**Kick-off memo: small stepper-driven linear stage**

Builders of bench instruments (sample handlers, focusing units, dispensers) ask us for a compact motorised slide that arrives ready to bolt down. We will offer one: a linear stage with its own stepper motor and a home signal. We expect to sell 2,000 a year.

**What it must do**
- Stroke 100 mm at 25 mm/s.
- Thrust 62.5 N continuous, 82.5 N peak.
- Carry 6.4 kg centred on the carriage, with the stage lying flat.
- Full steps of 0.01 mm or finer, and positions that repeat within 0.025 mm.
- 10,000 running hours.

**What it must fit**
- Space without cables: 220 mm long, 45 mm wide, 50 mm high. Mass up to 500 g.
- The customer's plate has M3 threads in two rows 20 mm apart, at 25 mm pitch.
- The load bolts on with four M3 screws on 20 x 25 mm.
- The motor has a NEMA 11 face, so that it fits our test stand: 28 mm square, four M2.5 on a 23 mm square, pilot 22 mm in diameter and 2 mm high.
- The host has a two-phase chopper driver on 24 V, set to 1.0 A a phase. The windings may take 5 W at standstill, measured at 20 °C. The home input is NPN, 5 to 24 V.

**Where it works**
Indoors in clean instruments, from -20 to 50 °C, without liquids or chips.

**Cost and shop**
The factory cost aim is 120 euros, and tooling must pay back within three years. We are a machine shop that also winds and assembles small motors. We own no blanking press and no grinder, and the assembly bench has hand tools only, so nothing should need a press to go together.

The designer's answer:

**Thrust, steps and the screw**

I start with what the motor must deliver. A screw of 1 mm lead turns at 1,500 rpm for 25 mm/s, and a 1.8 degree motor then makes full steps of 1/200 = 0.005 mm. With a ball screw at 90% efficiency, the peak thrust asks 82.5 x 0.001 / (2π x 0.9) = 0.015 N m. A plain screw of the same lead, at about 30%, would ask 0.044 N m. I estimate the holding torque of a short NEMA 11 motor at 0.045 N m, still to be tested, and torque falls with speed. The plain nut would also slide for 10,000 hours. So it is a ball screw, 6 x 1, rated 1.1 kN. Its root is about 5.4 mm, and over 160 mm it buckles at π² x 206,000 x 40 / 160² = 3.2 kN, far above the load.

At 1,500 rpm the current alternates at 50 x 25 = 1,250 Hz. A phase of 1.2 mH and 2.3 ohm then needs about 10 V for 1 A, which leaves at least half of the 24 V for the back EMF.

**Fitting it into 220 x 45 x 50**

The usual layout joins a motor to a separate screw with a coupling. That adds about 20 mm of coupling and 10 mm of bearing block to my 195 mm, and 225 is too long. Folding the motor back over or beside the screw stacks two bodies of at least 28 mm: 56 mm or more, too much either way. So the screw is the motor's own shaft, and the motor's bearings take the thrust.

The guide could lie beside the screw or under it. Beside a 27 mm block, the axis of a 12 mm nut sits at least 19.5 mm from the rail's middle. The motor then reaches 33.5 mm on that side, and the stage is 47 mm wide. Under the screw, everything but the sensor, its flag, the lead outlet and their small fittings stays within 28 mm.

Two 6 mm rods would be cheaper than a rail, but they hang between their ends. With 31 N on each at mid-span they sag 0.04 mm even if both ends are built in. A size 12 miniature rail, bolted down every 25 mm, is held along its length. Its 2.84 kN rating dwarfs the 63 N payload.

**One plane for rail, bracket and support**

The screw must run parallel to the rail. One cutter finishes a 1 mm deep groove for the rail and a step at each end of the base, all on one plane. The bracket and the end support stand on these steps, against their shoulders, and notches key them to the rail with 0.03 mm a side. The screw lies 22 mm above this plane: 13 for the block and 9 for the carriage below the axis.

Base, bracket, support and carriage are milled from 6061-T6 and anodised. The base weighs about 63 g. In steel it would weigh 183 g and take the stage to 560 g, past the limit.

The peak thrust tips the bracket with 82.5 x 22 = 1,815 N mm. Its two M3 foot screws pull 3.8 mm from the tipping edge, so each sees about 240 N. That is easy for an M3: its 5.03 mm² yield at about 1,060 N even in the softest stainless grade (210 MPa).

The nut enters the carriage from the far end. A round 23 mm flange would stick out above the carriage and below its seat, so I order one with flats 13.5 mm apart. That is a special, and its price has yet to be quoted. The bore of 12.6 mm around the 12 mm nut lets the screw centre the nut before its screws are tightened.

**A motor we can build by hand**

The windings have a budget of 5 W: 2 x 1.0² x R gives R = 2.5 ohm a phase. Four coils of 33 turns, 51 mm a turn, would take 6.7 m of 0.24 mm wire, about 2.55 ohm, which is just over that limit. So each coil has 30 turns: 2.55 x 30/33 = 2.32 ohm, or 4.6 W, for about 9% less holding torque, 0.045 N m in place of 0.05. The 7% left under the limit is for the wire's tolerance and the links between the coils.

We would need 2,000 x 50 = 100,000 stator sheets a year, about one day's work for a press. A die for that can't pay back, so I buy the stock 28-frame stack with its bore honed to 16 H6, and a potted rotor ground to 15.88 mm. The air gap is 0.06 mm. Half of every play and run-out, each at its worst, adds up to 0.047 mm, so the rotor stays free. This holds only if each cap's register and bearing seat are turned in one chucking.

Two 4 x 13 x 5 mm bearings carry the rotor. The rotor slides onto the ground 4 h5 journal by hand. The bearings should too, but a P6 ring may be bored up to 0.007 mm under 4 mm, and can then be tight. A thin M4 nut clamps them all against the screw's shoulder. The front outer ring rests on the floor of its seat, and the rear one on a threaded brass ring, so each takes the thrust of one direction. The ring is screwed in until the play is gone, then 10 degrees more: 0.5 x 10/360 = 0.014 mm. I estimate 20 N of preload from that, to be tested.

The caps have 1.3 mm walls around an octagonal room with a bearing boss in it. At 2,000 a year I die cast them in A380, then machine the seats, registers, pilot, faces, holes, threads and the lead window. One PA6 former, from a single mould, serves both ends of the stack.

**The far end**

A third bearing steadies the screw's tip. A tight bore would need three bolted pieces to line up within hundredths. Instead the bearing sits in an 8.3 mm seat for its 8 mm ring, in gap-filling compound that sets with the carriage run up close, so the screw itself lines it up. The journal floats in the bearing, because the steel screw and the aluminium base grow differently between -20 and 50 °C.

**Home signal and leads**

A bought slotted sensor lies on the bracket's left side, and a bent steel flag on the carriage cuts its beam. No cable moves. The motor's leads are soldered to a small board and pinched from 1 mm to about 0.8 mm between two PA6 mouldings as the tie screws close the motor. Two posts behind the window's jambs take the pull.

**Order of assembly**

The motor is built and tested on the bare screw, then screwed to the bracket. Rail, block and carriage go on the base. The screw passes through the carriage until the bracket meets its step. The nut runs on from its transfer sleeve and is tightened with the carriage near the motor. Then come the support, the flag and the sensor. The nut comes off the same way for service.

**Check against the brief**

- Stroke: met. There are 104.1 mm between the hard stops, with 2.7 mm spare behind home and 1.4 mm at the far end.
- Speed and thrust: to be tested. The need is 0.015 N m at 1,500 rpm.
- Payload of 6.4 kg, flat and centred: met by the guide's rating. Overhung loads are not yet worked out.
- Full step: met, 0.005 mm. Repeatability: to be tested.
- Running hours: to be tested. I estimate 20,000 h for the motor bearings at rated thrust.
- Size: met, 195.3 x 36.9 x 41.1 mm over labels and sensor screws. Mass: met, 440 g.
- Host threads, load threads and NEMA 11 face: met. The host's screw heads pass 1 mm under the guide block.
- Driver and home input: met, with windings for 1.0 A a phase and an NPN sensor for 5 to 24 V. Winding power: met on paper with 30 turns, and still to be tested. It is 2 x 1.0² x 2.32 = 4.6 W at 20 °C against the 5 W allowed, and it rises as the copper warms.
- -20 to 50 °C: to be tested, with the winding temperature.
- No press in assembly: not shown for the bearings. Before release, rings and journals must be paired by size, or the journal ground smaller and the air gap's sum redone.
- Cost and tooling payback: not costed. Quotes must first be set against the 120 euros, and dies and moulds against three years' sales. The stock stack, rotor and guide, the cast caps and the shared former serve it.

Some weak spots remain. The ball screw can be driven backwards and there is no brake, so the stage is not for upright use. The hard stops have no buffers, so the host must set a software limit. We still have to ask buyers whether theirs can; if not, the stops need buffers. Screw and rail lie open. The carriage's top is 6 mm below the motor's, so a load that overhangs toward the motor needs a riser.

design.py (build123d, millimetres) builds the pieces and their assembly, and ends with product, the parts list, where each made piece names the folder of its shop programs. Its other words: bodies: what moves as one, the first standing still; joins: how the copies of a body hold; joints: a tree, each at 0 in the pose drawn; stops: copies that meet at the end of a range; couples: gears, screws, belts and cables; cables: drawn only; order: each copy with the way it comes from, and how far; show: about six seconds of the product at work; stands: false if it is held, hung or bolted down; mounted: what a wall, door or bench holds; in_place: wound, tied or threaded where it sits; yearly: how many are made in a year; spec: the ratings, loads, sizes and flows of such a product; drives: what moves each axis; tools: tool points with their payload; unit: two parts of one bought reducer or screw; tolerances: datums, sizes and fits that matter, by piece. Part 1 of 2:

FILE: design.py
"""NEMA 11 ball screw stage: 6 x 1 screw on the motor's own shaft, 100 mm stroke, home sensor.

y runs along the screw from the motor's face, z = 0 is the underside of the base.
Round pieces are built along their own z and laid on the screw's axis by on_axis().
"""

import math

from build123d import *


# ---- Holes and edges
PITCH = {1.6: 0.35, 2: 0.4, 2.5: 0.45, 3: 0.5}  # ISO metric coarse
CLEARANCE = {2: 2.4, 2.5: 2.9, 3: 3.4}  # ISO 273 medium
DRILL_POINT = 140
MOUTH = 0.15  # chamfer on tapped holes and counterbores
LEAD_IN = 0.3  # chamfer on seats, pilots and shaft ends
EDGE = 0.2  # broken outer edges
M3_SINK_D, M3_SINK = 6, 3.3  # counterbore for an ISO 4762 M3 head

# ---- Stage
WIDTH = 28
STROKE = 100
BASE_T = 6
BRACKET_T = 10
SCREW_L = 147
SUPPORT_T = 6
SUPPORT_Y = BRACKET_T + SCREW_L
BASE_L = SUPPORT_Y + SUPPORT_T
ROWS = 20  # between the two rows of holes in base and carriage
HOLE_PITCH, HOLE_FIRST, HOLE_COUNT = 25, 17, 6  # base and rail
HOLE_YS = [HOLE_FIRST + HOLE_PITCH * k for k in range(HOLE_COUNT)]
BASE_SINK = 2
BED = 1  # rail, bracket and support stand this far down in the base, on one plane and against its shoulders
BED_Z = BASE_T - BED

# ---- Miniature guide, size 12 with a standard block (MGN12C)
RAIL_W, RAIL_H, RAIL_WAIST = 12, 8, 10
RAIL_Y = 8  # the rail's end inside the bracket
RAIL_L = BASE_L - 1 - RAIL_Y
RAIL_HOLE, RAIL_SINK = 3.5, 4.5
BLOCK_W, BLOCK_L, BLOCK_TOP, BLOCK_GAP = 27, 21.7, 13, 3
BLOCK_PITCH, BLOCK_THREAD = 15, 3.5
RETURN_T, WIPER_T = 5.5, 1
WIPER_SCREW_X, WIPER_SCREW_Z, WIPER_SCREW_L = 7.3, 10.5, 9
RAIL_PLAY = 0.03  # a side, in the base's groove and in the notches that key bracket and support to the rail
RELIEF_D = 2  # corner holes of those notches
NOTCH_W, NOTCH_H = RAIL_W + 2 * RAIL_PLAY, RAIL_H + 0.1

# ---- Carriage
CARRIAGE_L = 39
CARRIAGE_TOP, CARRIAGE_SEAT = 8, 9  # its top above the screw, and its seat on the block below it
CARRIAGE_H = CARRIAGE_TOP + CARRIAGE_SEAT
LIP_H = 1  # the edge that lies against the block's reference side
CARRIAGE_Y = 36.8  # its middle, as drawn
CARRIAGE_SINK = 6
LOAD_PITCH, LOAD_THREAD = 25, 6  # the four M3 threads for the load
AXIS_H = BLOCK_TOP + CARRIAGE_SEAT  # the screw above the rail's seat
AXIS_Z = BED_Z + AXIS_H
CARRIAGE_REAR, CARRIAGE_FRONT = CARRIAGE_Y - CARRIAGE_L / 2, CARRIAGE_Y + CARRIAGE_L / 2

# ---- Ball screw 6 x 1 and its nut
SCREW_D, LEAD = 6, 1
BALL_CIRCLE, GROOVE_R = 6.2, 0.42  # the track of 0.8 balls
JOURNAL_D = 4  # ground to h5: bearings and rotor are pushed on by hand and clamped by a nut
BOND_D, BOND_L = 3.94, 10  # a waist under the rotor holds retaining compound
LOCK_PITCH, LOCK_NUT_AF, LOCK_NUT_H = 0.5, 7, 2  # ISO 4035 M4 x 0.5
LOCK_THREAD, LOCK_STUB = 3.3, 2.5  # the journal's thread, and how far it stands out of the rear bearing
TIP_D, TIP_L = 3.99, 3.8  # the floating journal slides in its bearing
END_GAP = 0.5  # the thread stops short of the support, so that it can grow
NUT_D, NUT_L, NUT_BORE = 12, 15, 12.6  # bore and flange holes let the nut centre itself before it is tightened
FLANGE_D, FLANGE_FLAT, FLANGE_T = 23, 13.5, 2.5  # made for this stage: slimmer than a stock nut's
NUT_CIRCLE, NUT_ANGLE, NUT_HOLE, NUT_THREAD = 18, 30, 3.1, 4.2
NUT_HOLES = [(NUT_CIRCLE / 2 * math.cos(math.radians(a)), NUT_CIRCLE / 2 * math.sin(math.radians(a))) for a in (NUT_ANGLE, 180 - NUT_ANGLE, 180 + NUT_ANGLE, -NUT_ANGLE)]
BUTTON_D, BUTTON_H = 4.7, 1.4  # ISO 7380 M2.5

# ---- Motor, NEMA 11
MOTOR_L, CORNER_R = 32.2, 2.5
BOLT_SQUARE, PILOT_D, PILOT_H = 23, 22, 2
BOLT_HOLES = [(x * BOLT_SQUARE / 2, y * BOLT_SQUARE / 2) for x, y in ((1, 1), (-1, 1), (-1, -1), (1, -1))]
CORNER_NOTCH = 5  # the recesses for screw heads in bracket and rear cap
SHEET, STATOR_SHEETS, CORE_SHEETS = 0.35, 50, 17
SEAM = 0.05  # the line between two sheets
STACK_L = SHEET * STATOR_SHEETS
FRONT_CAP_L = 7.2
REAR_CAP_L = MOTOR_L - FRONT_CAP_L - STACK_L
STACK_FRONT, STACK_REAR = -FRONT_CAP_L, -FRONT_CAP_L - STACK_L
STACK_MID = (STACK_FRONT + STACK_REAR) / 2
TIE_HOLE, TIE_RECESS = 2.7, 2.3

# Stator: eight poles of six teeth in an octagonal yoke
POLES, POLE_TEETH, ROTOR_TEETH = 8, 6, 50
# Half of each play and run-out, at its worst: register 0.008, seat to register 0.01, outer ring 0.009, bearing 0.007,
# inner ring 0.003, rotor on its journal 0.005 and in itself 0.005. Together 0.047, which the air gap clears
BORE_D, AIR_GAP = 16, 0.06
YOKE, SHOE = 12.3, 9  # from the axis to the yoke's flats and to the back of the pole shoes
POLE_W, SLOT_MOUTH = 2.4, 0.9
TOOTH_W, TOOTH_H = 0.42, 0.5
TOOTH_PITCH = 360 / ROTOR_TEETH
HALF_POLE = math.radians(180 / POLES)

# Formers and coils: 30 turns of 51 mm a pole give 2.3 ohm a phase
FORMER_WALL, FORMER_PLAY, FORMER_DRAFT = 0.72, 0.03, 0.5
FORMER_H, LINER_L, BRIDGE_T, BRIDGE_R = 2.8, 8, 0.7, 0.5
POST_R, POST_D, PEG_D, PEG_H = 12.3, 1.5, 0.7, 0.8
COIL_BUILD, COIL_PLAY = 1.9, 0.03
COIL_CORE = POLE_W + 2 * (FORMER_WALL + FORMER_PLAY)
COIL_TOP = BRIDGE_T + COIL_BUILD

# Rotor: two cores either side of the magnet, on a non-magnetic sleeve whose ends bear on the inner rings
ROTOR_D = BORE_D - 2 * AIR_GAP
SLEEVE_D, SLEEVE_END_D, SLEEVE_L = 7, 6.4, 15.8
MAGNET_D, MAGNET_T = 14, 1.5
CORE_L = SHEET * CORE_SHEETS
ROTOR_L = 2 * CORE_L + MAGNET_T

# Bearings: 624ZZ in the motor and MR84ZZ in the support, as bore, inner ring, outside, width
MOTOR_BEARING = (JOURNAL_D, 6.9, 13, 5)
END_BEARING = (JOURNAL_D, 5.2, 8, 3)
SEAT_PLAY = 0.3  # the end bearing is bedded in gap-filling compound, which sets where the screw holds it
FRONT_BEARING_Y = STACK_MID + SLEEVE_L / 2  # the faces toward the rotor
REAR_BEARING_Y = STACK_MID - SLEEVE_L / 2
SHOULDER_Y = FRONT_BEARING_Y + MOTOR_BEARING[3]
RING_Y = REAR_BEARING_Y - MOTOR_BEARING[3]
SHAFT_END_Y = RING_Y - LOCK_STUB

# Preload ring
# The front outer ring lies on its seat's floor and the rear one on this ring, so each bearing takes the thrust of one direction.
# It is screwed in until the play is gone and 10 degrees on (20 N), and set with thread lock. It can go 0.8 in and 0.5 out;
# stack, seat, sleeve and bearings stray by 0.5 and 0.4. The peak thrust loads a bearing with 83 N and moves the screw 0.008.
RING_D, RING_PITCH, RING_L, RING_BORE = 13.5, 0.5, 2.8, 10.6
RING_NOSE_D, RING_NOSE, RING_TRAVEL = 12.7, 0.6, 0.8
RING_SLOT_W, RING_SLOT_H = 1.5, 0.6
RING_THREAD = MOTOR_L + RING_Y - RING_NOSE + RING_TRAVEL  # in the rear cap

# Die-cast caps
CAP_DRAFT, CORE_DRAFT = 1, 2.5
CAP_ROOM, CAP_ROOM_R, CAP_FILLET = 12.7, 1.5, 0.5
FRONT_ROOM_L, REAR_ROOM_L = 5.8, 6.2
BOSS_D, BOSS_SETBACK = 16.6, 0.2
REGISTER_D, REGISTER_H = BORE_D, 1.5  # js6 in the honed H6 bore, and turned in one chucking with the bearing's seat
CAP_PILOT_D, CAP_HOLE, CAP_ROUND, RECESS_BLEND = 21.98, 11, 0.4, 0.8
CAP_SEAT_D = MOTOR_BEARING[2]
FRONT_SEAT_L = SHOULDER_Y - STACK_FRONT

# Lead outlet: the four leads are soldered to the board, and pinched between outlet and clamp as the tie screws close the cap.
# Heights count from the stack's rear face.
LEAD_D, LEAD_H = 1, 3
LEAD_YS = (-5, -3, 3, 5)
LEAD_Y = STACK_REAR - LEAD_H
OUTLET_OUT, OUTLET_W, OUTLET_LOW, OUTLET_HIGH = 2.9, 15.2, 0.3, 7.2  # the head, beyond the motor's side
OUTLET_STEP, OUTLET_STEP_L = 0.2, 1.1  # its outer end is narrower
OUTLET_PLAY, OUTLET_WALL, OUTLET_DRAFT = 0.05, 0.8, 0.5
OUTLET_X0, OUTLET_X1 = -WIDTH / 2 - OUTLET_OUT, -WIDTH / 2 - OUTLET_PLAY
WINDOW_W, WINDOW_L = 14.3, REAR_ROOM_L
KEY_X, KEY_D = -12, 2  # two posts stand behind the window's jambs and take the pull of the leads
CLAMP_W, CLAMP_X1, CLAMP_T = 12.4, -12.5, LEAD_H - LEAD_D / 2
GROOVE_W, PINCH_H, PINCH_L = 1.1, 0.75, 1
BOARD_T, BOARD_LIFT, BOARD_PLAY = 0.8, 3.6, 0.15
BOARD_W, BOARD_X0, BOARD_X1, BOARD_R = 12.2, -13.9, -8.9, 0.5
BOARD_Y = STACK_REAR - BOARD_LIFT - BOARD_T
PAD_X, PAD_HOLE = -12.8, 0.7  # where the leads end
TAIL_X, TAIL_HOLE, TAIL_YS = -10, 0.5, (-3, -1, 1, 3)  # where the windings end
PEG_HOLE = 1
PEGS = [(-POST_R * math.cos(HALF_POLE), side * POST_R * math.sin(HALF_POLE)) for side in (1, -1)]
LABEL_T, LABEL_D, OVAL_W, OVAL_Y = 0.1, 20.5, 11.5, -19

# ---- Bracket and end support
BRACKET_RECESS = 3
BRACKET_POCKET = BRACKET_T - RAIL_Y + 0.5
BRACKET_FEET = [(-4, 4), (4, 4)]  # x, y of its screws
SUPPORT_FEET = [(side * ROWS / 2, SUPPORT_T / 2) for side in (-1, 1)]
FOOT_THREAD = 7.3
BOSS_R, SHOULDER_DROP, BLEND_R = 7.5, 4, 3
END_SEAT_D, END_SEAT_L, END_HOLE = END_BEARING[2] + SEAT_PLAY, END_BEARING[3] + LEAD_IN, 6.8

# ---- Slotted home sensor (PM-U25 pattern), its spacer and the flag
SENSOR_L, SENSOR_W, SENSOR_T = 16, 13.4, 6
SENSOR_SLOT, SENSOR_DEPTH, SENSOR_BEAM = 6, 6.7, 2.3
SENSOR_Y, SENSOR_DROP = 4.5, 11.5  # its screws, and its middle below the axis
SENSOR_REAR, SENSOR_PITCH, SENSOR_HOLE = 2.5, 8, 3.2  # the holes' play sets the home position
SENSOR_THREADS = (5.6, 8.4)  # the upper one runs through into the pilot bore
SENSOR_ZS = [-SENSOR_DROP + side * SENSOR_PITCH / 2 for side in (-1, 1)]
SENSOR_CABLE, SENSOR_COLLAR = 2.8, 1
SHIM_T, SHIM_W, SHIM_R = 1.2, 5.6, 1  # the spacer that lets the flag pass
SENSOR_X = -WIDTH / 2 - SHIM_T - SENSOR_T / 2
FLAG_T, FLAG_BEND_R, FLAG_CORNER = 0.8, 0.8, 0.6
FLAG_L, FLAG_H = 10.4, 5.6  # the plate under its screws
FLAG_SCREWS, FLAG_DROP, FLAG_THREAD = (2.2, 8.2), 1, 3.9  # from the carriage's rear face, and below the axis: the heads pass 2 above the sensor
FLAG_LEG, FLAG_TIP = (3, 9), 6  # the leg's two edges; the vane tapers to FLAG_TIP
FLAG_LOW, FLAG_REACH = 10.4, 5.2  # the vane's underside below the screws, and its tip from the carriage

# ---- Travel, from the carriage as drawn
HOME = SENSOR_Y - SENSOR_REAR + SENSOR_L - SENSOR_BEAM - CARRIAGE_REAR - FLAG_LEG[0]
REAR_STOP = BRACKET_T - CARRIAGE_REAR
FRONT_STOP = SUPPORT_Y - CARRIAGE_FRONT - FLANGE_T - BUTTON_H

UP = (Align.CENTER, Align.CENTER, Align.MIN)
DOWN = (Align.CENTER, Align.CENTER, Align.MAX)


# ---------------------------------------------------------------- shared features
def turned(*profile):
    """A solid of revolution about z through (r, z) corners."""
    with BuildPart() as solid:
        with BuildSketch(Plane.XZ):
            with BuildLine():
                Polyline(*profile, close=True)
            make_face()
        revolve(axis=Axis.Z)
    return solid.part


def drill_depth(d, thread):
    """Full-diameter depth of the core hole under a blind thread."""
    return thread + 1.5 * PITCH[d] + 0.05


def point_length(d):
    return d / 2 / math.tan(math.radians(DRILL_POINT / 2))


def tapped_hole(d, thread):
    """A blind thread down from z = 0, with its chamfer, core hole and drill point."""
    core, depth = d - PITCH[d], drill_depth(d, thread)
    return turned((0, 0), (d / 2 + MOUTH, 0), (d / 2, -MOUTH), (d / 2, -thread), (core / 2, -thread), (core / 2, -depth), (0, -depth - point_length(core)))


def plain_hole(d, depth, mouth=MOUTH):
    return turned((0, 0), (d / 2 + mouth, 0), (d / 2, -mouth), (d / 2, -depth), (0, -depth))


def counterbore(sink, depth):
    """Clearance hole and head room for an M3 cap screw, down from z = 0."""
    r, head = CLEARANCE[3] / 2, M3_SINK_D / 2
    return turned((0, 0), (head + MOUTH, 0), (head, -MOUTH), (head, -sink), (r, -sink), (r, -depth), (0, -depth))


def facing(origin, normal):
    """A place on a face, with z along its outward normal."""
    return Plane(origin=origin, z_dir=normal).location


def spin(points, degrees):
    c, s = math.cos(math.radians(degrees)), math.sin(math.radians(degrees))
    return [(x * c - y * s, x * s + y * c) for x, y in points]


def outline(points):
    with BuildSketch() as sketch:
        with BuildLine():
            Polyline(*points, close=True)
        make_face()
    return sketch.sketch


def head_recess():
    """Room for a corner screw's head: round toward the axis, open to the two sides."""
    with BuildSketch() as recess:
        with Locations((BOLT_SQUARE / 2 - CORNER_NOTCH / 2,) * 2):
            RectangleRounded(3 * CORNER_NOTCH, 3 * CORNER_NOTCH, CORNER_NOTCH / 2, align=Align.MIN)
    return recess.sketch


def rail_notch():
    """The notch over the rail with its two relief holes, in x and z about the screw's axis."""
    with BuildSketch() as notch:
        with Locations((0, -AXIS_H)):
            Rectangle(NOTCH_W, 2 * NOTCH_H)
        with Locations((0, NOTCH_H - AXIS_H)), GridLocations(NOTCH_W, 1, 2, 1):
            Circle(RELIEF_D / 2)
    return notch.sketch


# ---------------------------------------------------------------- frame and carriage
def make_base():
    with BuildPart() as base:
        Box(WIDTH, BASE_L, BASE_T, align=(Align.CENTER, Align.MIN, Align.MIN))
        with BuildSketch(Plane.XY.offset(BED_Z)):  # the rail's groove, and a step at each end that squares bracket and support to it
            Rectangle(WIDTH, BASE_L, align=(Align.CENTER, Align.MIN))
            with Locations((0, BRACKET_T)):
                Rectangle(WIDTH, SCREW_L, align=(Align.CENTER, Align.MIN), mode=Mode.SUBTRACT)
            Rectangle(NOTCH_W, BASE_L, align=(Align.CENTER, Align.MIN))
        extrude(amount=BED, mode=Mode.SUBTRACT)
        with Locations(*[(0, y, BED_Z) for y in HOLE_YS]):
            add(plain_hole(3, BED_Z), mode=Mode.SUBTRACT)  # M3 for the rail
        with Locations(*[(0, y, BASE_T) for y in HOLE_YS]), GridLocations(ROWS, 1, 2, 1):
            add(counterbore(BASE_SINK, BASE_T), mode=Mode.SUBTRACT)
        with Locations(*[facing((x, y, 0), (0, 0, -1)) for x, y in BRACKET_FEET]):
            add(counterbore(M3_SINK, BASE_T), mode=Mode.SUBTRACT)
        with Locations(*[(x, SUPPORT_Y + y, BED_Z) for x, y in SUPPORT_FEET]):
            Hole(CLEARANCE[3] / 2)
        with BuildSketch():  # the support's screw heads lie in slots that open to the end
            with Locations(*[(x, SUPPORT_Y + y + M3_SINK_D / 2) for x, y in SUPPORT_FEET]):
                SlotCenterToCenter(M3_SINK_D, M3_SINK_D, rotation=90)
        extrude(amount=M3_SINK, mode=Mode.SUBTRACT)
    return base.part


def make_motor_bracket():
    """Origin: the screw's axis on the motor's face. Bore and holes are those of a NEMA 11 face."""
    front = Plane.XZ.offset(-BRACKET_T)
    with BuildPart() as bracket:
        with BuildSketch(front) as profile:
            with Locations((0, -AXIS_H)):
                Rectangle(WIDTH, AXIS_H + WIDTH / 2, align=(Align.CENTER, Align.MIN))
            fillet(profile.vertices().group_by(Axis.Y)[-1], CORNER_R)
        extrude(amount=BRACKET_T)
        chamfer(bracket.faces().sort_by(Axis.Y)[0].edges(), EDGE)
        chamfer(bracket.edges().filter_by(Axis.X).group_by(Axis.Z)[0].sort_by(Axis.Y)[-1], EDGE)  # clears the corner of the base's step
        with Locations(facing((0, 0, 0), (0, -1, 0))):
            add(plain_hole(PILOT_D, BRACKET_T, LEAD_IN), mode=Mode.SUBTRACT)
        with BuildSketch(front):
            with Locations(*BOLT_HOLES):
                Circle(CLEARANCE[2.5] / 2)
        extrude(amount=BRACKET_T, mode=Mode.SUBTRACT)
        with BuildSketch(front):
            add(head_recess())
            with Locations((BOLT_SQUARE / 2 + CORNER_NOTCH / 2, -BOLT_SQUARE / 2)):
                SlotCenterToCenter(CORNER_NOTCH, CORNER_NOTCH)
            mirror(about=Plane.YZ)
        extrude(amount=BRACKET_RECESS, mode=Mode.SUBTRACT)
        with BuildSketch(front):
            add(rail_notch())
        extrude(amount=BRACKET_POCKET, mode=Mode.SUBTRACT)
        with Locations(*[facing((x, y, -AXIS_H), (0, 0, -1)) for x, y in BRACKET_FEET]):
            add(tapped_hole(3, FOOT_THREAD), mode=Mode.SUBTRACT)
        for z, thread in zip(SENSOR_ZS, SENSOR_THREADS):
            with Locations(facing((-WIDTH / 2, SENSOR_Y, z), (-1, 0, 0))):
                add(tapped_hole(2.5, thread), mode=Mode.SUBTRACT)
    return bracket.part


def make_end_support():
    """Origin: the screw's axis on the face toward the carriage."""
    with BuildPart() as support:
        with BuildSketch(Plane.XZ) as profile:
            with Locations((0, -AXIS_H)):
                Rectangle(WIDTH, AXIS_H - SHOULDER_DROP, align=(Align.CENTER, Align.MIN))
            Rectangle(2 * BOSS_R, SHOULDER_DROP, align=(Align.CENTER, Align.MAX))
            Circle(BOSS_R)
            fillet([v for v in profile.vertices() if abs(v.Y + SHOULDER_DROP) < 0.01], BLEND_R)
        extrude(amount=-SUPPORT_T)
        chamfer(support.edges().filter_by(Axis.Y, reverse=True), EDGE)
        with BuildSketch(Plane.XZ):
            add(rail_notch())
            Circle(END_HOLE / 2)
        extrude(amount=-SUPPORT_T, mode=Mode.SUBTRACT)
        with Locations(facing((0, 0, 0), (0, -1, 0))):
            add(plain_hole(END_SEAT_D, END_SEAT_L, LEAD_IN), mode=Mode.SUBTRACT)
        with Locations(*[facing((x, y, -AXIS_H), (0, 0, -1)) for x, y in SUPPORT_FEET]):
            add(tapped_hole(3, FOOT_THREAD), mode=Mode.SUBTRACT)
    return support.part


def make_carriage():
    """Origin: half way along, on the screw's axis. Either end takes the nut's flange; the lip holds both square to the rail."""
    with BuildPart() as carriage:
        with Locations((0, 0, CARRIAGE_TOP)):
            Box(WIDTH, CARRIAGE_L, CARRIAGE_H + LIP_H, align=DOWN)
        with Locations((BLOCK_W / 2, 0, -CARRIAGE_SEAT)):
            Box(WIDTH, CARRIAGE_L, LIP_H, align=(Align.MAX, Align.CENTER, Align.MAX), mode=Mode.SUBTRACT)
        for end in (-1, 1):
            with Locations(facing((0, end * CARRIAGE_L / 2, 0), (0, end, 0))):
                add(plain_hole(NUT_BORE, CARRIAGE_L / 2, LEAD_IN), mode=Mode.SUBTRACT)
            with Locations(*[facing((x, end * CARRIAGE_L / 2, z), (0, end, 0)) for x, z in NUT_HOLES]):
                add(tapped_hole(2.5, NUT_THREAD), mode=Mode.SUBTRACT)
        with Locations((0, 0, CARRIAGE_TOP)):
            with GridLocations(ROWS, BLOCK_PITCH, 2, 2):
                add(counterbore(CARRIAGE_SINK, CARRIAGE_H), mode=Mode.SUBTRACT)
            with GridLocations(ROWS, LOAD_PITCH, 2, 2):
                add(tapped_hole(3, LOAD_THREAD), mode=Mode.SUBTRACT)
        with Locations(*[facing((-WIDTH / 2, y - CARRIAGE_L / 2, -FLAG_DROP), (-1, 0, 0)) for y in FLAG_SCREWS]):
            add(tapped_hole(2, FLAG_THREAD), mode=Mode.SUBTRACT)
    return carriage.part


def make_flag():
    """Origin: on the carriage's side at its rear face, level with the screws; x along the carriage, z outward."""
    bend = FLAG_BEND_R + FLAG_T
    leg_w = FLAG_LEG[1] - FLAG_LEG[0]
    with BuildPart() as flag:
        with BuildSketch() as plate:
            Rectangle(FLAG_L, FLAG_H, align=(Align.MIN, Align.CENTER))
            with Locations((FLAG_LEG[0], 0)):
                Rectangle(leg_w, FLAG_LOW - bend, align=Align.MIN)
            fillet([v for v in plate.vertices() if v.Y < FLAG_H], FLAG_CORNER)
            with Locations(*[(x, 0) for x in FLAG_SCREWS]):
                Circle(CLEARANCE[2] / 2, mode=Mode.SUBTRACT)
        extrude(amount=FLAG_T)
        root = flag.faces().sort_by(Axis.Y)[-1]
        revolve(root, Axis((0, FLAG_LOW - bend, bend), (1, 0, 0)), 90)
        with BuildSketch(Plane.XZ.offset(-FLAG_LOW)):
            add(outline([(FLAG_LEG[0], bend), (FLAG_LEG[1], bend), (FLAG_TIP, FLAG_REACH), (FLAG_LEG[0], FLAG_REACH)]))
        extrude(amount=FLAG_T)
    return flag.part


def make_sensor_spacer():
    with BuildPart() as spacer:
        with BuildSketch():
            RectangleRounded(SENSOR_W, SHIM_W, SHIM_R)
            with GridLocations(SENSOR_PITCH, 1, 2, 1):
                Circle(CLEARANCE[2.5] / 2, mode=Mode.SUBTRACT)
        extrude(amount=SHIM_T)
    return spacer.part


# ---------------------------------------------------------------- motor
def cap_shell(length, room, stock=0):
    """A cap as cast, without its holes: z = 0 lies on the stack, the floor is at the top. stock lengthens the rim."""
    grow = stock * math.tan(math.radians(CAP_DRAFT))
    flare = stock * math.tan(math.radians(CORE_DRAFT))
    with BuildPart() as hollow:
        with BuildSketch(Plane.XY.offset(-stock)) as octagon:
            RegularPolygon(CAP_ROOM + flare, POLES, major_radius=False, rotation=180 / POLES)
            fillet(octagon.vertices(), CAP_ROOM_R + flare)
            Circle(BOSS_D / 2 - flare, mode=Mode.SUBTRACT)
        extrude(amount=room + stock)
        draft(hollow.faces().filter_by(Plane.XY, reverse=True), Plane.XY.offset(-stock), CORE_DRAFT)
        fillet(hollow.edges().group_by(Axis.Z)[-1], CAP_FILLET)
    with BuildPart() as shell:
        with BuildSketch(Plane.XY.offset(-stock)):
            RectangleRounded(WIDTH + 2 * grow, WIDTH + 2 * grow, CORNER_R + grow)
        extrude(amount=length + stock)
        draft(shell.faces().filter_by(Plane.XY, reverse=True), Plane.XY.offset(-stock), CAP_DRAFT)
        add(hollow.part, mode=Mode.SUBTRACT)
    return shell.part


def register():
    """The end of the bearing boss that stands into the stator's bore."""
    r = REGISTER_D / 2
    return turned((0, BOSS_SETBACK), (r, BOSS_SETBACK), (r, LEAD_IN - REGISTER_H), (r - LEAD_IN, -REGISTER_H), (0, -REGISTER_H))


def front_shell(stock=0):
    with BuildPart() as shell:
        add(cap_shell(FRONT_CAP_L, FRONT_ROOM_L, stock))
        chamfer(shell.edges().group_by(Axis.Z)[-1], EDGE)
    return shell.part


def rear_shell(stock=0):
    with BuildPart() as shell:
        add(cap_shell(REAR_CAP_L, REAR_ROOM_L, stock))
        with BuildSketch(Plane.XY.offset(REAR_CAP_L - TIE_RECESS)):
            add(head_recess())
        recess = extrude(amount=TIE_RECESS + 1, mode=Mode.PRIVATE).solid()
        recess = recess.draft(recess.faces().filter_by(Plane.XY, reverse=True), Plane.XY.offset(REAR_CAP_L - TIE_RECESS), -2 * CORE_DRAFT)
        with PolarLocations(0, 4):
            add(recess, mode=Mode.SUBTRACT)
        uprights = shell.edges().filter_by_position(Axis.Z, REAR_CAP_L - TIE_RECESS, REAR_CAP_L, inclusive=(False, False))
        fillet([e for e in uprights if max(abs(e.center().X), abs(e.center().Y)) > WIDTH / 2 - RECESS_BLEND], RECESS_BLEND)
        fillet(shell.edges().group_by(Axis.Z)[-1], CAP_ROUND)
    return shell.part


def make_front_cap():
    """NEMA 11 face: pilot 22 x 2, four M2.5 on a square of 23, tapped through for the tie screws too."""
    r, top = CAP_PILOT_D / 2, FRONT_CAP_L + PILOT_H
    with BuildPart() as cap:
        add(front_shell())
        Cylinder(BOSS_D / 2 + 1, BOSS_SETBACK, align=UP, mode=Mode.SUBTRACT)
        add(register())
        add(turned((0, FRONT_CAP_L), (r, FRONT_CAP_L), (r, top - LEAD_IN), (r - LEAD_IN, top), (0, top)))
        with Locations(facing((0, 0, -REGISTER_H), (0, 0, -1))):
            add(plain_hole(CAP_SEAT_D, FRONT_SEAT_L + REGISTER_H, LEAD_IN), mode=Mode.SUBTRACT)
        Hole(CAP_HOLE / 2)
        with Locations(*BOLT_HOLES):
            Hole(2.5 / 2)
    return cap.part


def make_rear_cap():
    """The bearing's seat runs through, and its outer end is tapped for the preload ring."""
    with BuildPart() as cap:
        add(rear_shell())
        Cylinder(BOSS_D / 2 + 1, BOSS_SETBACK, align=UP, mode=Mode.SUBTRACT)
        add(register())
        with Locations(facing((0, 0, -REGISTER_H), (0, 0, -1))):
            add(plain_hole(CAP_SEAT_D, REAR_CAP_L + REGISTER_H, LEAD_IN), mode=Mode.SUBTRACT)
        with Locations((0, 0, REAR_CAP_L)):
            add(plain_hole(RING_D, RING_THREAD), mode=Mode.SUBTRACT)
        with Locations(*BOLT_HOLES):
            Hole(TIE_HOLE / 2)
        with BuildSketch():  # the window for outlet and board, wider behind its jambs
            with Locations((BOARD_X1, 0)):
                Rectangle(WIDTH, WINDOW_W, align=(Align.MAX, Align.CENTER))
                Rectangle(BOARD_X1 - KEY_X, WINDOW_W + KEY_D, align=(Align.MAX, Align.CENTER))
            with Locations((KEY_X, 0)), GridLocations(1, WINDOW_W, 1, 2):
                Circle(KEY_D / 2)
        extrude(amount=WINDOW_L, mode=Mode.SUBTRACT)
    return cap.part


def make_preload_ring():
    """M13.5 x 0.5. Its nose stands on z = 0 and touches the outer ring alone; the slots take a tubular key."""
    r, nose, bore = RING_D / 2, RING_NOSE_D / 2, RING_BORE / 2
    with BuildPart() as ring:
        add(turned((bore, 0), (nose, 0), (nose, RING_NOSE - (r - nose)), (r, RING_NOSE), (r, RING_L - LEAD_IN), (r - LEAD_IN, RING_L), (bore, RING_L)))
        with Locations((0, 0, RING_L)):
            Box(2 * RING_D, RING_SLOT_W, RING_SLOT_H, align=DOWN, mode=Mode.SUBTRACT)
    return ring.part


def slot_corners(inset):
    """One side of a winding slot, inset from the iron, for the pole along +x: from the slot's mouth to the yoke's corner."""
    shoe, side, yoke = SHOE + inset, POLE_W / 2 + inset, YOKE - inset
    mouth = shoe * math.tan(HALF_POLE) - SLOT_MOUTH / 2 / math.cos(HALF_POLE)
    return [(shoe, mouth), (shoe, side), (yoke, side), (yoke, yoke * math.tan(HALF_POLE))]


def both_sides(corners):
    """The corners of a whole slot: one side, then its image on the next pole."""
    return corners + spin([(x, -y) for x, y in corners[-2::-1]], 360 / POLES)


def slot_outline():
    """A winding slot, with its mouth carried on into the bore."""
    mouth = spin([(BORE_D / 2 - TOOTH_H, -SLOT_MOUTH / 2)], 180 / POLES)
    return both_sides(mouth + slot_corners(0))


def gap_outline(d, into):
    """The gap between two teeth at diameter d, along +x; into is +1 in the stator and -1 in the rotor."""
    half = (math.pi * d / ROTOR_TEETH - TOOTH_W) / 2
    rim, root = d / 2 - into * TOOTH_H, d / 2 + into * TOOTH_H
    return [(rim, -half), (root, -half), (root, half), (rim, half)]


STATOR_GAPS = [360 / POLES * pole + TOOTH_PITCH * (k - (POLE_TEETH - 2) / 2) for pole in range(POLES) for k in range(POLE_TEETH - 1)]
ROTOR_GAPS = [TOOTH_PITCH * (k + 1 / 4) for k in range(ROTOR_TEETH)]  # a quarter pitch off x: turned over, a core is half a pitch on


def make_stator_stack():
    """Interlocked sheets, honed and painted as one."""
    with BuildPart() as seam:
        with BuildSketch():
            RectangleRounded(WIDTH, WIDTH, CORNER_R)
            RectangleRounded(WIDTH - 2 * SEAM, WIDTH - 2 * SEAM, CORNER_R - SEAM, mode=Mode.SUBTRACT)
        extrude(amount=SEAM / 2, both=True)
    with BuildPart() as stack:
        with BuildSketch():
            RectangleRounded(WIDTH, WIDTH, CORNER_R)
            Circle(BORE_D / 2, mode=Mode.SUBTRACT)
            with Locations(*BOLT_HOLES):
                Circle(TIE_HOLE / 2, mode=Mode.SUBTRACT)
            with PolarLocations(0, POLES):
                add(outline(slot_outline()), mode=Mode.SUBTRACT)
            with Locations(*[Rot(0, 0, a) for a in STATOR_GAPS]):
                add(outline(gap_outline(BORE_D, 1)), mode=Mode.SUBTRACT)
        extrude(amount=STACK_L)
        with Locations(*[(0, 0, SHEET * k) for k in range(1, STATOR_SHEETS)]):
            add(seam.part, mode=Mode.SUBTRACT)
    return stack.part


def core_section():
    with BuildSketch() as section:
        Circle(ROTOR_D / 2)
        with Locations(*[Rot(0, 0, a) for a in ROTOR_GAPS]):
            add(outline(gap_outline(ROTOR_D, -1)), mode=Mode.SUBTRACT)
    return section.sketch


def make_rotor_core():
    """Its interlocked sheets are one body"""
    with BuildPart() as core:
        extrude(core_section(), amount=CORE_L)
        Hole(SLEEVE_D / 2)
    return core.part


def make_rotor_sleeve():
    """Origin: the rotor's middle."""
    with BuildPart() as sleeve:
        Cylinder(SLEEVE_END_D / 2, SLEEVE_L)
        Cylinder(SLEEVE_D / 2, ROTOR_L)
        Hole(JOURNAL_D / 2)
        chamfer(sleeve.edges().filter_by(GeomType.CIRCLE).group_by(SortBy.RADIUS)[0], LEAD_IN)
    return sleeve.part


def make_magnet():
    with BuildPart() as magnet:
        Cylinder(MAGNET_D / 2, MAGNET_T, align=UP)
        Hole(SLEEVE_D / 2)
    return magnet.part


def make_rotor_resin():
    """Fills the gaps between the teeth and the groove round the magnet. Origin: the rotor's middle."""
    with BuildPart() as resin:
        with BuildSketch(Plane.XY.offset(MAGNET_T / 2)):
            Circle(ROTOR_D / 2)
            add(core_section(), mode=Mode.SUBTRACT)
        ribs = extrude(amount=CORE_L, mode=Mode.PRIVATE)
        Cylinder(ROTOR_D / 2, MAGNET_T)
        Hole(MAGNET_D / 2)
        add([*ribs.solids(), *ribs.rotate(Axis.X, 180).solids()])
    return resin.part


def make_coil_former():
    """z = 0 lies on the stack: the liners reach down into the slots, the walls and the board's posts stand up."""
    outer, inner = both_sides(slot_corners(FORMER_PLAY)), both_sides(slot_corners(FORMER_PLAY + FORMER_WALL))
    wall = FORMER_PLAY + FORMER_WALL
    with BuildPart() as former:
        with BuildSketch():  # the outer wall, and a cheek on each pole shoe
            RegularPolygon(YOKE - FORMER_PLAY, POLES, major_radius=False, rotation=180 / POLES)
            RegularPolygon(YOKE - wall, POLES, major_radius=False, rotation=180 / POLES, mode=Mode.SUBTRACT)
            with PolarLocations(0, POLES):
                add(outline([outer[0], (outer[0][0], -outer[0][1]), (inner[0][0], -inner[0][1]), inner[0]]))
        walls = extrude(amount=FORMER_H, mode=Mode.PRIVATE)
        add([w.draft(w.faces().filter_by(Plane.XY, reverse=True), Plane.XY, FORMER_DRAFT) for w in walls.solids()])
        with BuildSketch(Plane.YZ.offset(SHOE + wall / 2)) as bridge:  # the wire is wound over a bridge on each pole
            Rectangle(COIL_CORE, BRIDGE_T, align=(Align.CENTER, Align.MIN))
            fillet(bridge.vertices().group_by(Axis.Y)[-1], BRIDGE_R)
        span = extrude(amount=YOKE - SHOE - wall, mode=Mode.PRIVATE)
        liner = extrude(outline(outer + inner[::-1]), amount=LINER_L, dir=(0, 0, -1), mode=Mode.PRIVATE).solid()
        liner = liner.draft(liner.faces().filter_by(Plane.XY, reverse=True), Plane.XY, -FORMER_DRAFT)
        with PolarLocations(0, POLES):
            add([span, liner])
        lean = math.tan(math.radians(FORMER_DRAFT))
        with Locations(*PEGS):
            Cone(POST_D / 2, POST_D / 2 - lean * BOARD_LIFT, BOARD_LIFT, align=UP)
            with Locations((0, 0, BOARD_LIFT)):
                Cone(PEG_D / 2, PEG_D / 2 - 5 * lean * PEG_H, PEG_H, align=UP)
    return former.part


def make_coil():
    """On the pole along +x, from the stack's middle. Its 30 turns are one body"""
    start = SHOE + FORMER_PLAY + FORMER_WALL + COIL_PLAY
    with BuildPart() as coil:
        with BuildSketch(Plane.YZ.offset(start)):
            RectangleRounded(COIL_CORE + 2 * COIL_BUILD, STACK_L + 2 * COIL_TOP, BRIDGE_R + COIL_BUILD)
            RectangleRounded(COIL_CORE, STACK_L + 2 * BRIDGE_T, BRIDGE_R, mode=Mode.SUBTRACT)
        extrude(amount=YOKE + SHOE - 2 * start)
    return coil.part


def make_connector_board():
    """Origin: the motor's axis; the top side lies on the former's posts."""
    with BuildPart() as board:
        with BuildSketch():
            with Locations((BOARD_X0, 0)):
                RectangleRounded(BOARD_X1 - BOARD_X0, BOARD_W, BOARD_R, align=(Align.MIN, Align.CENTER))
            for places, d in (([(PAD_X, y) for y in LEAD_YS], PAD_HOLE), ([(TAIL_X, y) for y in TAIL_YS], TAIL_HOLE), (PEGS, PEG_HOLE)):
                with Locations(*places):
                    Circle(d / 2, mode=Mode.SUBTRACT)
        extrude(amount=BOARD_T)
    return board.part


def strip(x0, x1, width):
    """A rectangle from x0 to x1, even about the x axis."""
    with BuildSketch() as shape:
        with Locations((x0, 0)):
            Rectangle(x1 - x0, width, align=(Align.MIN, Align.CENTER))
    return shape.sketch


def drafted(section, root, tip):
    """A moulded wall from the height root to the height tip, which narrows on its way."""
    plane, way = Plane.XY.offset(root), math.copysign(1, tip - root)
    with BuildPart() as wall:
        extrude(plane * section, amount=abs(tip - root), dir=(0, 0, way))
        draft(wall.faces().filter_by(Plane.XY, reverse=True), plane, way * OUTLET_DRAFT)
    return wall.part


def make_lead_outlet():
    """Origin: the motor's axis on the stack's rear face. The head holds the leads; the roof lies between the board's
    solder side and the cap, and its rib keeps the board on its posts."""
    roof, neck = WINDOW_L - OUTLET_PLAY, WINDOW_W - 2 * OUTLET_PLAY
    with BuildSketch() as head:
        add(strip(OUTLET_X0 + OUTLET_STEP_L, OUTLET_X1, OUTLET_W))
        add(strip(OUTLET_X0, OUTLET_X1, OUTLET_W - 2 * OUTLET_STEP))
        fillet(head.vertices().group_by(Axis.X)[0], LEAD_IN)
    with BuildSketch() as walls:
        add(strip(OUTLET_X1 - OUTLET_WALL, KEY_X, neck))
        add(strip(OUTLET_X1 - OUTLET_WALL, KEY_X, neck - 2 * OUTLET_WALL), mode=Mode.SUBTRACT)
        with Locations((KEY_X, 0)), GridLocations(1, WINDOW_W, 1, 2):
            Circle(KEY_D / 2 - OUTLET_PLAY)
    with BuildPart() as outlet:
        add([drafted(head.sketch, roof, OUTLET_LOW), drafted(head.sketch, roof, OUTLET_HIGH)])
        add([drafted(wall, roof, CLAMP_T) for wall in walls.faces()])
        inner = neck - OUTLET_WALL
        add(drafted(strip(OUTLET_X1 - OUTLET_WALL, BOARD_X1 - EDGE, inner), roof, roof - OUTLET_WALL))
        rib = PEGS[0][0]
        add(drafted(strip(rib - OUTLET_WALL / 2, rib + OUTLET_WALL / 2, BOARD_W - OUTLET_WALL), roof, BOARD_LIFT + BOARD_T + BOARD_PLAY))
        add(drafted(strip(OUTLET_X0 - 1, CLAMP_X1, CLAMP_W + 2 * OUTLET_PLAY), 0, CLAMP_T), mode=Mode.SUBTRACT)  # the clamp's pocket
        for start, end, height in ((OUTLET_X0, OUTLET_X1 - PINCH_L, GROOVE_W), (OUTLET_X1 - PINCH_L, OUTLET_X1, PINCH_H)):
            with BuildSketch(Plane.YZ.offset(start)):
                with Locations(*[(y, CLAMP_T + height) for y in LEAD_YS]):
                    SlotOverall(2 * GROOVE_W, GROOVE_W, rotation=90, align=(Align.MAX, Align.CENTER))
            extrude(amount=end - start, mode=Mode.SUBTRACT)
    return outlet.part


def make_lead_clamp():
    """Lies on the stack, under the leads and the outlet's walls; its shoulders stand behind the outlet's head."""
    with BuildSketch() as plan:
        add(strip(OUTLET_X0, CLAMP_X1, CLAMP_W))
        add(strip(-WIDTH / 2, CLAMP_X1, WINDOW_W - 2 * OUTLET_PLAY))
    with BuildPart() as clamp:
        add(drafted(plan.sketch, 0, CLAMP_T))
    return clamp.part


def make_round_label():
    with BuildPart() as label:
        Cylinder(LABEL_D / 2, LABEL_T, align=UP)
    return label.part


def make_oval_label():
    with BuildPart() as label:
        with BuildSketch():
            Ellipse(LABEL_D / 2, OVAL_W / 2)
        extrude(amount=LABEL_T)
    return label.part


# ---------------------------------------------------------------- bought units
def make_ball_screw():
    """Along z, with z = 0 at the motor's face."""
    r, j, c = SCREW_D / 2, JOURNAL_D / 2, LEAD_IN
    end, tip, t = SUPPORT_Y - END_GAP, SUPPORT_Y + TIP_L, TIP_D / 2
    with BuildPart() as groove:  # one turn of the right-hand ball track
        with BuildLine() as turn:
            Helix(LEAD, LEAD, BALL_CIRCLE / 2)
        with BuildSketch(Plane.XZ):
            with Locations((BALL_CIRCLE / 2, 0)):
                Circle(GROOVE_R)
        sweep(path=turn.line, is_frenet=True)
    with BuildPart() as screw:
        add(turned((0, SHAFT_END_Y), (j - c, SHAFT_END_Y), (j, SHAFT_END_Y + c),
                   (j, STACK_MID - BOND_L / 2), (BOND_D / 2, STACK_MID - BOND_L / 2), (BOND_D / 2, STACK_MID + BOND_L / 2), (j, STACK_MID + BOND_L / 2),
                   (j, SHOULDER_Y), (r - EDGE, SHOULDER_Y), (r, SHOULDER_Y + EDGE),
                   (r, end - c), (r - c, end), (t, end), (t, tip - c), (t - c, tip), (0, tip)))
        with Locations(*[(0, 0, end - back) for back in range(0, SCREW_L + LEAD, LEAD)]):
            add(groove.part, mode=Mode.SUBTRACT)
    return screw.part


def make_ball_nut():
    """The flange seats on z = 0, the body lies below it. Balls and returns are left out"""
    with BuildPart() as nut:
        Cylinder(NUT_D / 2, NUT_L - FLANGE_T, align=DOWN)
        chamfer(nut.edges().sort_by(Axis.Z)[0], 0.5)
        with BuildSketch():
            Circle(FLANGE_D / 2)
            Rectangle(FLANGE_D, FLANGE_FLAT, mode=Mode.INTERSECT)
            with Locations(*NUT_HOLES):
                Circle(NUT_HOLE / 2, mode=Mode.SUBTRACT)
        extrude(amount=FLANGE_T)
        Hole(SCREW_D / 2 + 0.1)
    return nut.part


def rail_section(play):
    """The rail across, with a ball track in each side."""
    w, waist, h = RAIL_W / 2 + play, RAIL_WAIST / 2 + play, RAIL_H
    side = [(w - LEAD_IN, -play), (w, LEAD_IN), (w, 0.45 * h), (waist, 0.58 * h), (waist, 0.68 * h), (w, 0.8 * h), (w, 0.95 * h + play), (w - 0.05 * h, h + play)]
    return outline(side + [(-x, y) for x, y in side[::-1]])


def make_guide_rail():
    with BuildPart() as rail:
        with BuildSketch(Plane.XZ):
            add(rail_section(0))
        extrude(amount=-RAIL_L)
        with BuildSketch() as plan:
            Rectangle(RAIL_W, RAIL_L, align=(Align.CENTER, Align.MIN))
            chamfer(plan.vertices(), LEAD_IN)
        extrude(amount=RAIL_H, mode=Mode.INTERSECT)
        with Locations(*[(0, y - RAIL_Y, RAIL_H) for y in HOLE_YS]):
            CounterBoreHole(RAIL_HOLE / 2, M3_SINK_D / 2, RAIL_SINK)
    return rail.part


def block_section(inset, play):
    """Across the guide block, its caps and wipers; z = 0 is the rail's seat."""
    with BuildSketch() as section:
        with Locations((0, BLOCK_GAP)):
            Rectangle(BLOCK_W - 2 * inset, BLOCK_TOP - BLOCK_GAP - inset, align=(Align.CENTER, Align.MIN))
        chamfer(section.vertices(), 0.3)
        add(rail_section(play), mode=Mode.SUBTRACT)
        with Locations((0, WIPER_SCREW_Z)), GridLocations(2 * WIPER_SCREW_X, 1, 2, 1):
            Circle(1.6 / 2, mode=Mode.SUBTRACT)
    return section.sketch


def make_guide_block():
    with BuildPart() as block:
        extrude(Plane.XZ * block_section(0, 0.05), amount=BLOCK_L / 2, both=True)
        with Locations((0, 0, BLOCK_TOP)), GridLocations(ROWS, BLOCK_PITCH, 2, 2):
            Hole(3 / 2, BLOCK_THREAD)
    return block.part


def make_return_cap():
    with BuildPart() as cap:
        extrude(Plane.XZ * block_section(0.3, 0.15), amount=RETURN_T, dir=(0, 1, 0))
    return cap.part


def make_wiper():
    with BuildPart() as wiper:
        extrude(Plane.XZ * block_section(0.4, 0.05), amount=WIPER_T, dir=(0, 1, 0))
    return wiper.part


def make_inner_ring(bore, ring, outside, width):
    with BuildPart() as inner:
        Cylinder(ring / 2, width, align=UP)
        Hole(bore / 2)
        with Locations((0, 0, width / 2)):
            Torus((bore + outside) / 4, 0.2 * (outside - bore) + 0.02, mode=Mode.SUBTRACT)  # the raceway
    return inner.part


def make_outer_ring(bore, ring, outside, width):
    """With two shields that lie a little below its faces, and its row of balls as one ring"""
    r, lip, shield, c = outside / 2, 0.43 * outside, ring / 2 + 0.1, 0.15
    with BuildPart() as outer:
        add(turned((shield, c), (lip, c), (lip, 0), (r - c, 0), (r, c), (r, width - c), (r - c, width), (lip, width), (lip, width - c), (shield, width - c)))
        with Locations((0, 0, width / 2)):
            Torus((bore + outside) / 4, 0.2 * (outside - bore))
    return outer.part


def make_lock_nut():
    """ISO 4035, with both faces chamfered."""
    r, h = LOCK_NUT_AF / 2, LOCK_NUT_H
    with BuildPart() as nut:
        with BuildSketch():
            RegularPolygon(r, 6, major_radius=False)
            Circle(JOURNAL_D / 2, mode=Mode.SUBTRACT)
        extrude(amount=h)
        add(turned((0, 0), (r - EDGE, 0), (r + 1, 0.6), (r + 1, h - 0.6), (r - EDGE, h), (0, h)), mode=Mode.INTERSECT)
    return nut.part


def make_home_sensor():
    """Origin: between its screws, at half its thickness; the slot opens toward +y."""
    rear = Plane.XZ.offset(SENSOR_REAR)
    with BuildPart() as sensor:
        with Locations((0, -SENSOR_REAR, 0)):
            Box(SENSOR_T, SENSOR_L, SENSOR_W, align=(Align.CENTER, Align.MIN, Align.CENTER))
        fillet(sensor.edges().filter_by(Axis.Y), EDGE)
        with Locations((0, SENSOR_L - SENSOR_REAR, 0)):
            Box(SENSOR_T, 2 * SENSOR_DEPTH, SENSOR_SLOT, mode=Mode.SUBTRACT)
        with BuildSketch(Plane.YZ):
            with GridLocations(1, SENSOR_PITCH, 1, 2):
                Circle(SENSOR_HOLE / 2)
        extrude(amount=SENSOR_T, both=True, mode=Mode.SUBTRACT)
        with BuildSketch(rear):  # the sunk lid, and the notch of its catch
            Rectangle(SENSOR_T - 1.4, SENSOR_W - 1.4)
            with Locations((0, SENSOR_W / 2)):
                Rectangle(0.6, 0.6)
        extrude(amount=-0.4, mode=Mode.SUBTRACT)
        with BuildSketch(rear.offset(-0.4)):  # the cable's collar
            Circle(SENSOR_CABLE / 2 + 0.7)
            Circle(SENSOR_CABLE / 2 + 0.05, mode=Mode.SUBTRACT)
        extrude(amount=SENSOR_COLLAR)
    return sensor.part


def shank(d, length):
    tip = 0.12 * d
    return turned((0, 0), (d / 2, 0), (d / 2, tip - length), (d / 2 - tip, -length), (0, -length))


def make_cap_screw(d, length):
    """ISO 4762."""
    head, key = {2.5: (4.5, 2), 3: (5.5, 2.5)}[d]
    with BuildPart() as screw:
        Cylinder(head / 2, d, align=UP)
        chamfer(screw.edges().sort_by(Axis.Z)[-1], 0.1 * d)
        with BuildSketch(Plane.XY.offset(d)):
            RegularPolygon(key / 2, 6, major_radius=False)
        extrude(amount=-0.55 * d, mode=Mode.SUBTRACT)
        add(shank(d, length))
    return screw.part


def domed_head(head, height, rim, crown):
    with BuildPart() as dome:
        with BuildSketch(Plane.XZ):
            with BuildLine():
                Polyline((crown / 2, height), (0, height), (0, 0), (head / 2, 0), (head / 2, rim))
                RadiusArc((head / 2, rim), (crown / 2, height), -0.4 * head)
            make_face()
        revolve(axis=Axis.Z)
    return dome.part


def make_button_screw(length):
    """ISO 7380 M2.5."""
    with BuildPart() as screw:
        add(domed_head(BUTTON_D, BUTTON_H, 0.2, 1.9))
        with BuildSketch(Plane.XY.offset(BUTTON_H)):
            RegularPolygon(1.5 / 2, 6, major_radius=False)
        extrude(amount=-1, mode=Mode.SUBTRACT)
        add(shank(2.5, length))
    return screw.part


def make_pan_screw(d, length):
    """Cross-recessed pan head: ISO 7045 in M1.6, and the smaller JIS B 1111 head in M2 and M2.5."""
    head, height = {1.6: (3.2, 1.3), 2: (3.5, 1.3), 2.5: (4.4, 1.7)}[d]
    with BuildPart() as screw:
        add(domed_head(head, height, 0.5 * height, 0.55 * head))
        with BuildSketch(Plane.XZ):
            with Locations((0, height)):
                Trapezoid(0.55 * head, 0.7 * height, 55, rotation=180, align=(Align.CENTER, Align.MIN))
        wing = extrude(amount=0.06 * head, both=True, mode=Mode.PRIVATE)
        with PolarLocations(0, 2, angular_range=180):
            add(wing, mode=Mode.SUBTRACT)
        add(shank(d, length))
    return screw.part


# ---------------------------------------------------------------- assembly
def on_axis(y, way=1, x=0, z=0):
    """On the screw's axis at y, the piece's z pointing along +y (way 1) or -y (way -1); its x stays x."""
    return Location((x, y, AXIS_Z + z), (-90 * way, 0, 0))


def on_left(x, y, z):
    """On the sensor's side, the piece's z pointing outward and its x along the screw."""
    return Plane(origin=(x, y, z), x_dir=(0, 1, 0), z_dir=(-1, 0, 0)).location

if __name__ == "__main__":
    core, former, coil = make_rotor_core(), make_coil_former(), make_coil()
    return_cap, wiper = make_return_cap(), make_wiper()
    inner_ring, outer_ring = make_inner_ring(*MOTOR_BEARING), make_outer_ring(*MOTOR_BEARING)
    frame_screw, carriage_screw, motor_screw = make_cap_screw(3, 8), make_cap_screw(3, 14), make_cap_screw(2.5, 10)
    tie_screw, sensor_screw, flag_screw = make_pan_screw(2.5, 26), make_pan_screw(2.5, 12), make_pan_screw(2, 4)
    nut_screw, wiper_screw = make_button_screw(6), make_pan_screw(1.6, WIPER_SCREW_L)
    block_ends = [Location((0, CARRIAGE_Y, BED_Z), (0, 0, a)) * Pos(0, BLOCK_L / 2, 0) for a in (180, 0)]
    bearing_places = [on_axis(FRONT_BEARING_Y), on_axis(REAR_BEARING_Y, -1)]
    feet = BRACKET_FEET + [(x, SUPPORT_Y + y) for x, y in SUPPORT_FEET]
    assembly = Compound(children=[
        Location((0, 0, 0)) * make_base(),  # Base-1
        Location((0, 0, AXIS_Z)) * make_motor_bracket(),  # Motor bracket-1
        Location((0, SUPPORT_Y, AXIS_Z)) * make_end_support(),  # End support-1
        *[Location((x, y, M3_SINK), (180, 0, 0)) * frame_screw for x, y in feet],  # Frame screw
        Location((0, RAIL_Y, BED_Z)) * make_guide_rail(),  # Guide rail-1
        *[Location((0, y, BED_Z + RAIL_H - RAIL_SINK)) * frame_screw for y in HOLE_YS],  # Rail screw
        Location((0, CARRIAGE_Y, BED_Z)) * make_guide_block(),  # Guide block-1
        *[end * return_cap for end in block_ends],  # Return cap
        *[end * Pos(0, RETURN_T, 0) * wiper for end in block_ends],  # Wiper
        *[end * Location((x, RETURN_T + WIPER_T, WIPER_SCREW_Z), (-90, 0, 0)) * wiper_screw for end in block_ends for x in (-WIPER_SCREW_X, WIPER_SCREW_X)],  # Wiper screw
        Location((0, CARRIAGE_Y, AXIS_Z)) * make_carriage(),  # Carriage-1
        *[Pos(0, CARRIAGE_Y, AXIS_Z + CARRIAGE_TOP - CARRIAGE_SINK) * place * carriage_screw for place in GridLocations(ROWS, BLOCK_PITCH, 2, 2)],  # Carriage screw
        on_axis(0) * make_ball_screw(),  # Ball screw-1
        on_axis(CARRIAGE_FRONT) * make_ball_nut(),  # Ball nut-1
        *[on_axis(CARRIAGE_FRONT + FLANGE_T, 1, x, z) * nut_screw for x, z in NUT_HOLES],  # Nut screw
        on_axis(SUPPORT_Y + LEAD_IN) * make_inner_ring(*END_BEARING),  # End bearing inner ring-1
        on_axis(SUPPORT_Y + LEAD_IN) * make_outer_ring(*END_BEARING),  # End bearing outer ring-1
        on_axis(STACK_FRONT) * make_front_cap(),  # Front cap-1
        *[on_axis(BRACKET_T - BRACKET_RECESS, 1, x, z) * motor_screw for x, z in BOLT_HOLES],  # Motor screw
        on_axis(STACK_FRONT, -1) * make_stator_stack(),  # Stator stack-1
        *[place * former for place in (on_axis(STACK_FRONT), on_axis(STACK_REAR, -1))],  # Coil former
        *[on_axis(STACK_MID, -1) * Rot(0, 0, 360 / POLES * k) * coil for k in range(POLES)],  # Coil
        on_axis(STACK_MID) * make_rotor_sleeve(),  # Rotor sleeve-1
        *[on_axis(STACK_MID + way * MAGNET_T / 2, way) * core for way in (1, -1)],  # Rotor core
        on_axis(STACK_MID - MAGNET_T / 2) * make_magnet(),  # Rotor magnet-1
        on_axis(STACK_MID) * make_rotor_resin(),  # Rotor resin-1
        *[place * inner_ring for place in bearing_places],  # Motor bearing inner ring
        *[place * outer_ring for place in bearing_places],  # Motor bearing outer ring
        on_axis(RING_Y, -1) * make_lock_nut(),  # Lock nut-1
        on_axis(RING_Y, -1) * make_preload_ring(),  # Preload ring-1
        on_axis(BOARD_Y) * make_connector_board(),  # Connector board-1
        on_axis(STACK_REAR, -1) * make_lead_clamp(),  # Lead clamp-1
        on_axis(STACK_REAR, -1) * make_lead_outlet(),  # Lead outlet-1
        on_axis(STACK_REAR, -1) * make_rear_cap(),  # Rear cap-1
        *[on_axis(TIE_RECESS - MOTOR_L, -1, x, z) * tie_screw for x, z in BOLT_HOLES],  # Tie screw
        on_axis(-MOTOR_L, -1) * make_round_label(),  # Round label-1
        Location((0, OVAL_Y, AXIS_Z + WIDTH / 2)) * make_oval_label(),  # Oval label-1
        on_left(-WIDTH / 2, SENSOR_Y, AXIS_Z - SENSOR_DROP) * Rot(0, 0, 90) * make_sensor_spacer(),  # Sensor spacer-1
        Location((SENSOR_X, SENSOR_Y, AXIS_Z - SENSOR_DROP)) * make_home_sensor(),  # Home sensor-1
        *[on_left(SENSOR_X - SENSOR_T / 2, SENSOR_Y, AXIS_Z + z) * sensor_screw for z in SENSOR_ZS],  # Sensor screw
        on_left(-WIDTH / 2, CARRIAGE_REAR, AXIS_Z - FLAG_DROP) * make_flag(),  # Flag-1
        *[on_left(-WIDTH / 2 - FLAG_T, CARRIAGE_REAR + y, AXIS_Z - FLAG_DROP) * flag_screw for y in FLAG_SCREWS],  # Flag screw
    ])


# ---------------------------------------------------------------- product
def copies(name, count, first=1):
    return [f"{name}-{k}" for k in range(first, first + count)]


def put(names, way, travel, **more):
    return {"put": [names] if isinstance(names, str) else names, "from": way, "travel": travel, **more}


def lead(finish, d, points, start=None, end=None):
    """A cable that runs smoothly through points; it may be told to leave along start and arrive along end."""
    chords = [(Vector(b) - Vector(a)).normalized() for a, b in zip(points, points[1:])]
    ways = [Vector(start) if start else chords[0], *[a + b for a, b in zip(chords, chords[1:])], Vector(end) if end else chords[-1]]
    return {"d": d, "finish": finish, "through": [["frame", list(p), list(w.normalized())] for p, w in zip(points, ways)]}


def motor_lead(finish, number, heights, fan):
    """From its pad on the board through the outlet and out to the left; heights are above the axis at x = -25, -34, -43, -51 and -61."""
    inside = [(x, LEAD_Y, AXIS_Z - LEAD_YS[number - 1]) for x in (PAD_X, OUTLET_X1, OUTLET_X0)]
    run = [(x, LEAD_Y + fan * k / 4, AXIS_Z + z) for k, (x, z) in enumerate(zip((-25, -34, -43, -51, -61), heights))]
    cable = lead(finish, LEAD_D, [inside[-1], *run], LEFT, LEFT)
    return {**cable, "through": [["frame", list(p), LEFT] for p in inside[:-1]] + cable["through"]}


def over_coils(r, angle, lift):
    """A point above the rear end turns."""
    return (r * math.cos(math.radians(angle)), STACK_REAR - COIL_TOP - lift, AXIS_Z + r * math.sin(math.radians(angle)))


def winding(angles, r, tails, lift):
    """The wire of one phase: from its tail on the board over four coils in series, and round the boss to the other tail."""
    wires = [[over_coils(r, a - 4, 0), *[over_coils(r, a + (b - a) * k / 4, 0.25) for k in (1, 2, 3)], over_coils(r, b + 4, 0)] for a, b in zip(angles, angles[1:])]
    for a, y in zip((angles[0], angles[-1]), tails):
        turn = (math.degrees(math.atan2(-y, TAIL_X)) - a + 180) % 360 - 180
        steps = round(abs(turn) / 18)
        wires.append([over_coils(r, a, 0), *[over_coils(r, a + turn * k / steps, lift) for k in range(1, steps)], (TAIL_X, BOARD_Y + BOARD_T, AXIS_Z - y)])
    return [lead("copper", 0.25, points) for points in wires]


TOWARD_MOTOR, TOWARD_END, ABOVE, BELOW, LEFT = [0, -1, 0], [0, 1, 0], [0, 0, 1], [0, 0, -1], [-1, 0, 0]
GUIDE = "profile rail and carriage miniature 12, standard, 154 long, 2.84 kN"
BALL_SCREW = "ball screw and nut 6 x 1, thread 147 long, ends machined, 1.1 kN"
# Stator stack and rotor are the stock parts of the 28 frame, finished by the house that stamps them
STATOR = "stator stack for hybrid steppers, frame 28, 8 poles, interlocked, length 17.5 +-0.2, bore honed to 16 H6, painted"
ROTOR = "rotor for hybrid steppers, frame 28, 50 teeth, potted, bore 4 H5, ground to 15.88 h6 within 0.01 of its bore"
BLACK_ANODISED = {"material": "aluminium 6061-T6", "finish": "#1c1c22 anodised aluminium"}
ROTOR_PARTS = ["Rotor sleeve-1", *copies("Rotor core", 2), "Rotor magnet-1", "Rotor resin-1"]
BLOCK = ["Guide block-1", *copies("Return cap", 2), *copies("Wiper", 2), *copies("Wiper screw", 4)]

product = {
    "name": "NEMA 11 stepper ball screw linear stage, 100 mm stroke",
    "yearly": 2000,
    "pieces": {
        "Base": {"folder": "base", **BLACK_ANODISED},
        "Motor bracket": {"folder": "motor_bracket", **BLACK_ANODISED},
        "End support": {"folder": "end_support", **BLACK_ANODISED},
        "Carriage": {"folder": "carriage", **BLACK_ANODISED},
        "Flag": {"folder": "flag", "material": "steel DC01", "finish": "blackened steel"},
        "Sensor spacer": {"folder": "sensor_spacer", **BLACK_ANODISED, "material": "aluminium 5052-H32"},
        "Front cap": {"folder": "front_cap", "material": "aluminium A380", "finish": "#1c1c22 paint"},
        "Rear cap": {"folder": "rear_cap", "material": "aluminium A380", "finish": "#1c1c22 paint",
                     "threads": [{"male": False, "d": RING_D, "pitch": RING_PITCH, "from": [0, 0, REAR_CAP_L], "to": [0, 0, REAR_CAP_L - RING_THREAD]}]},
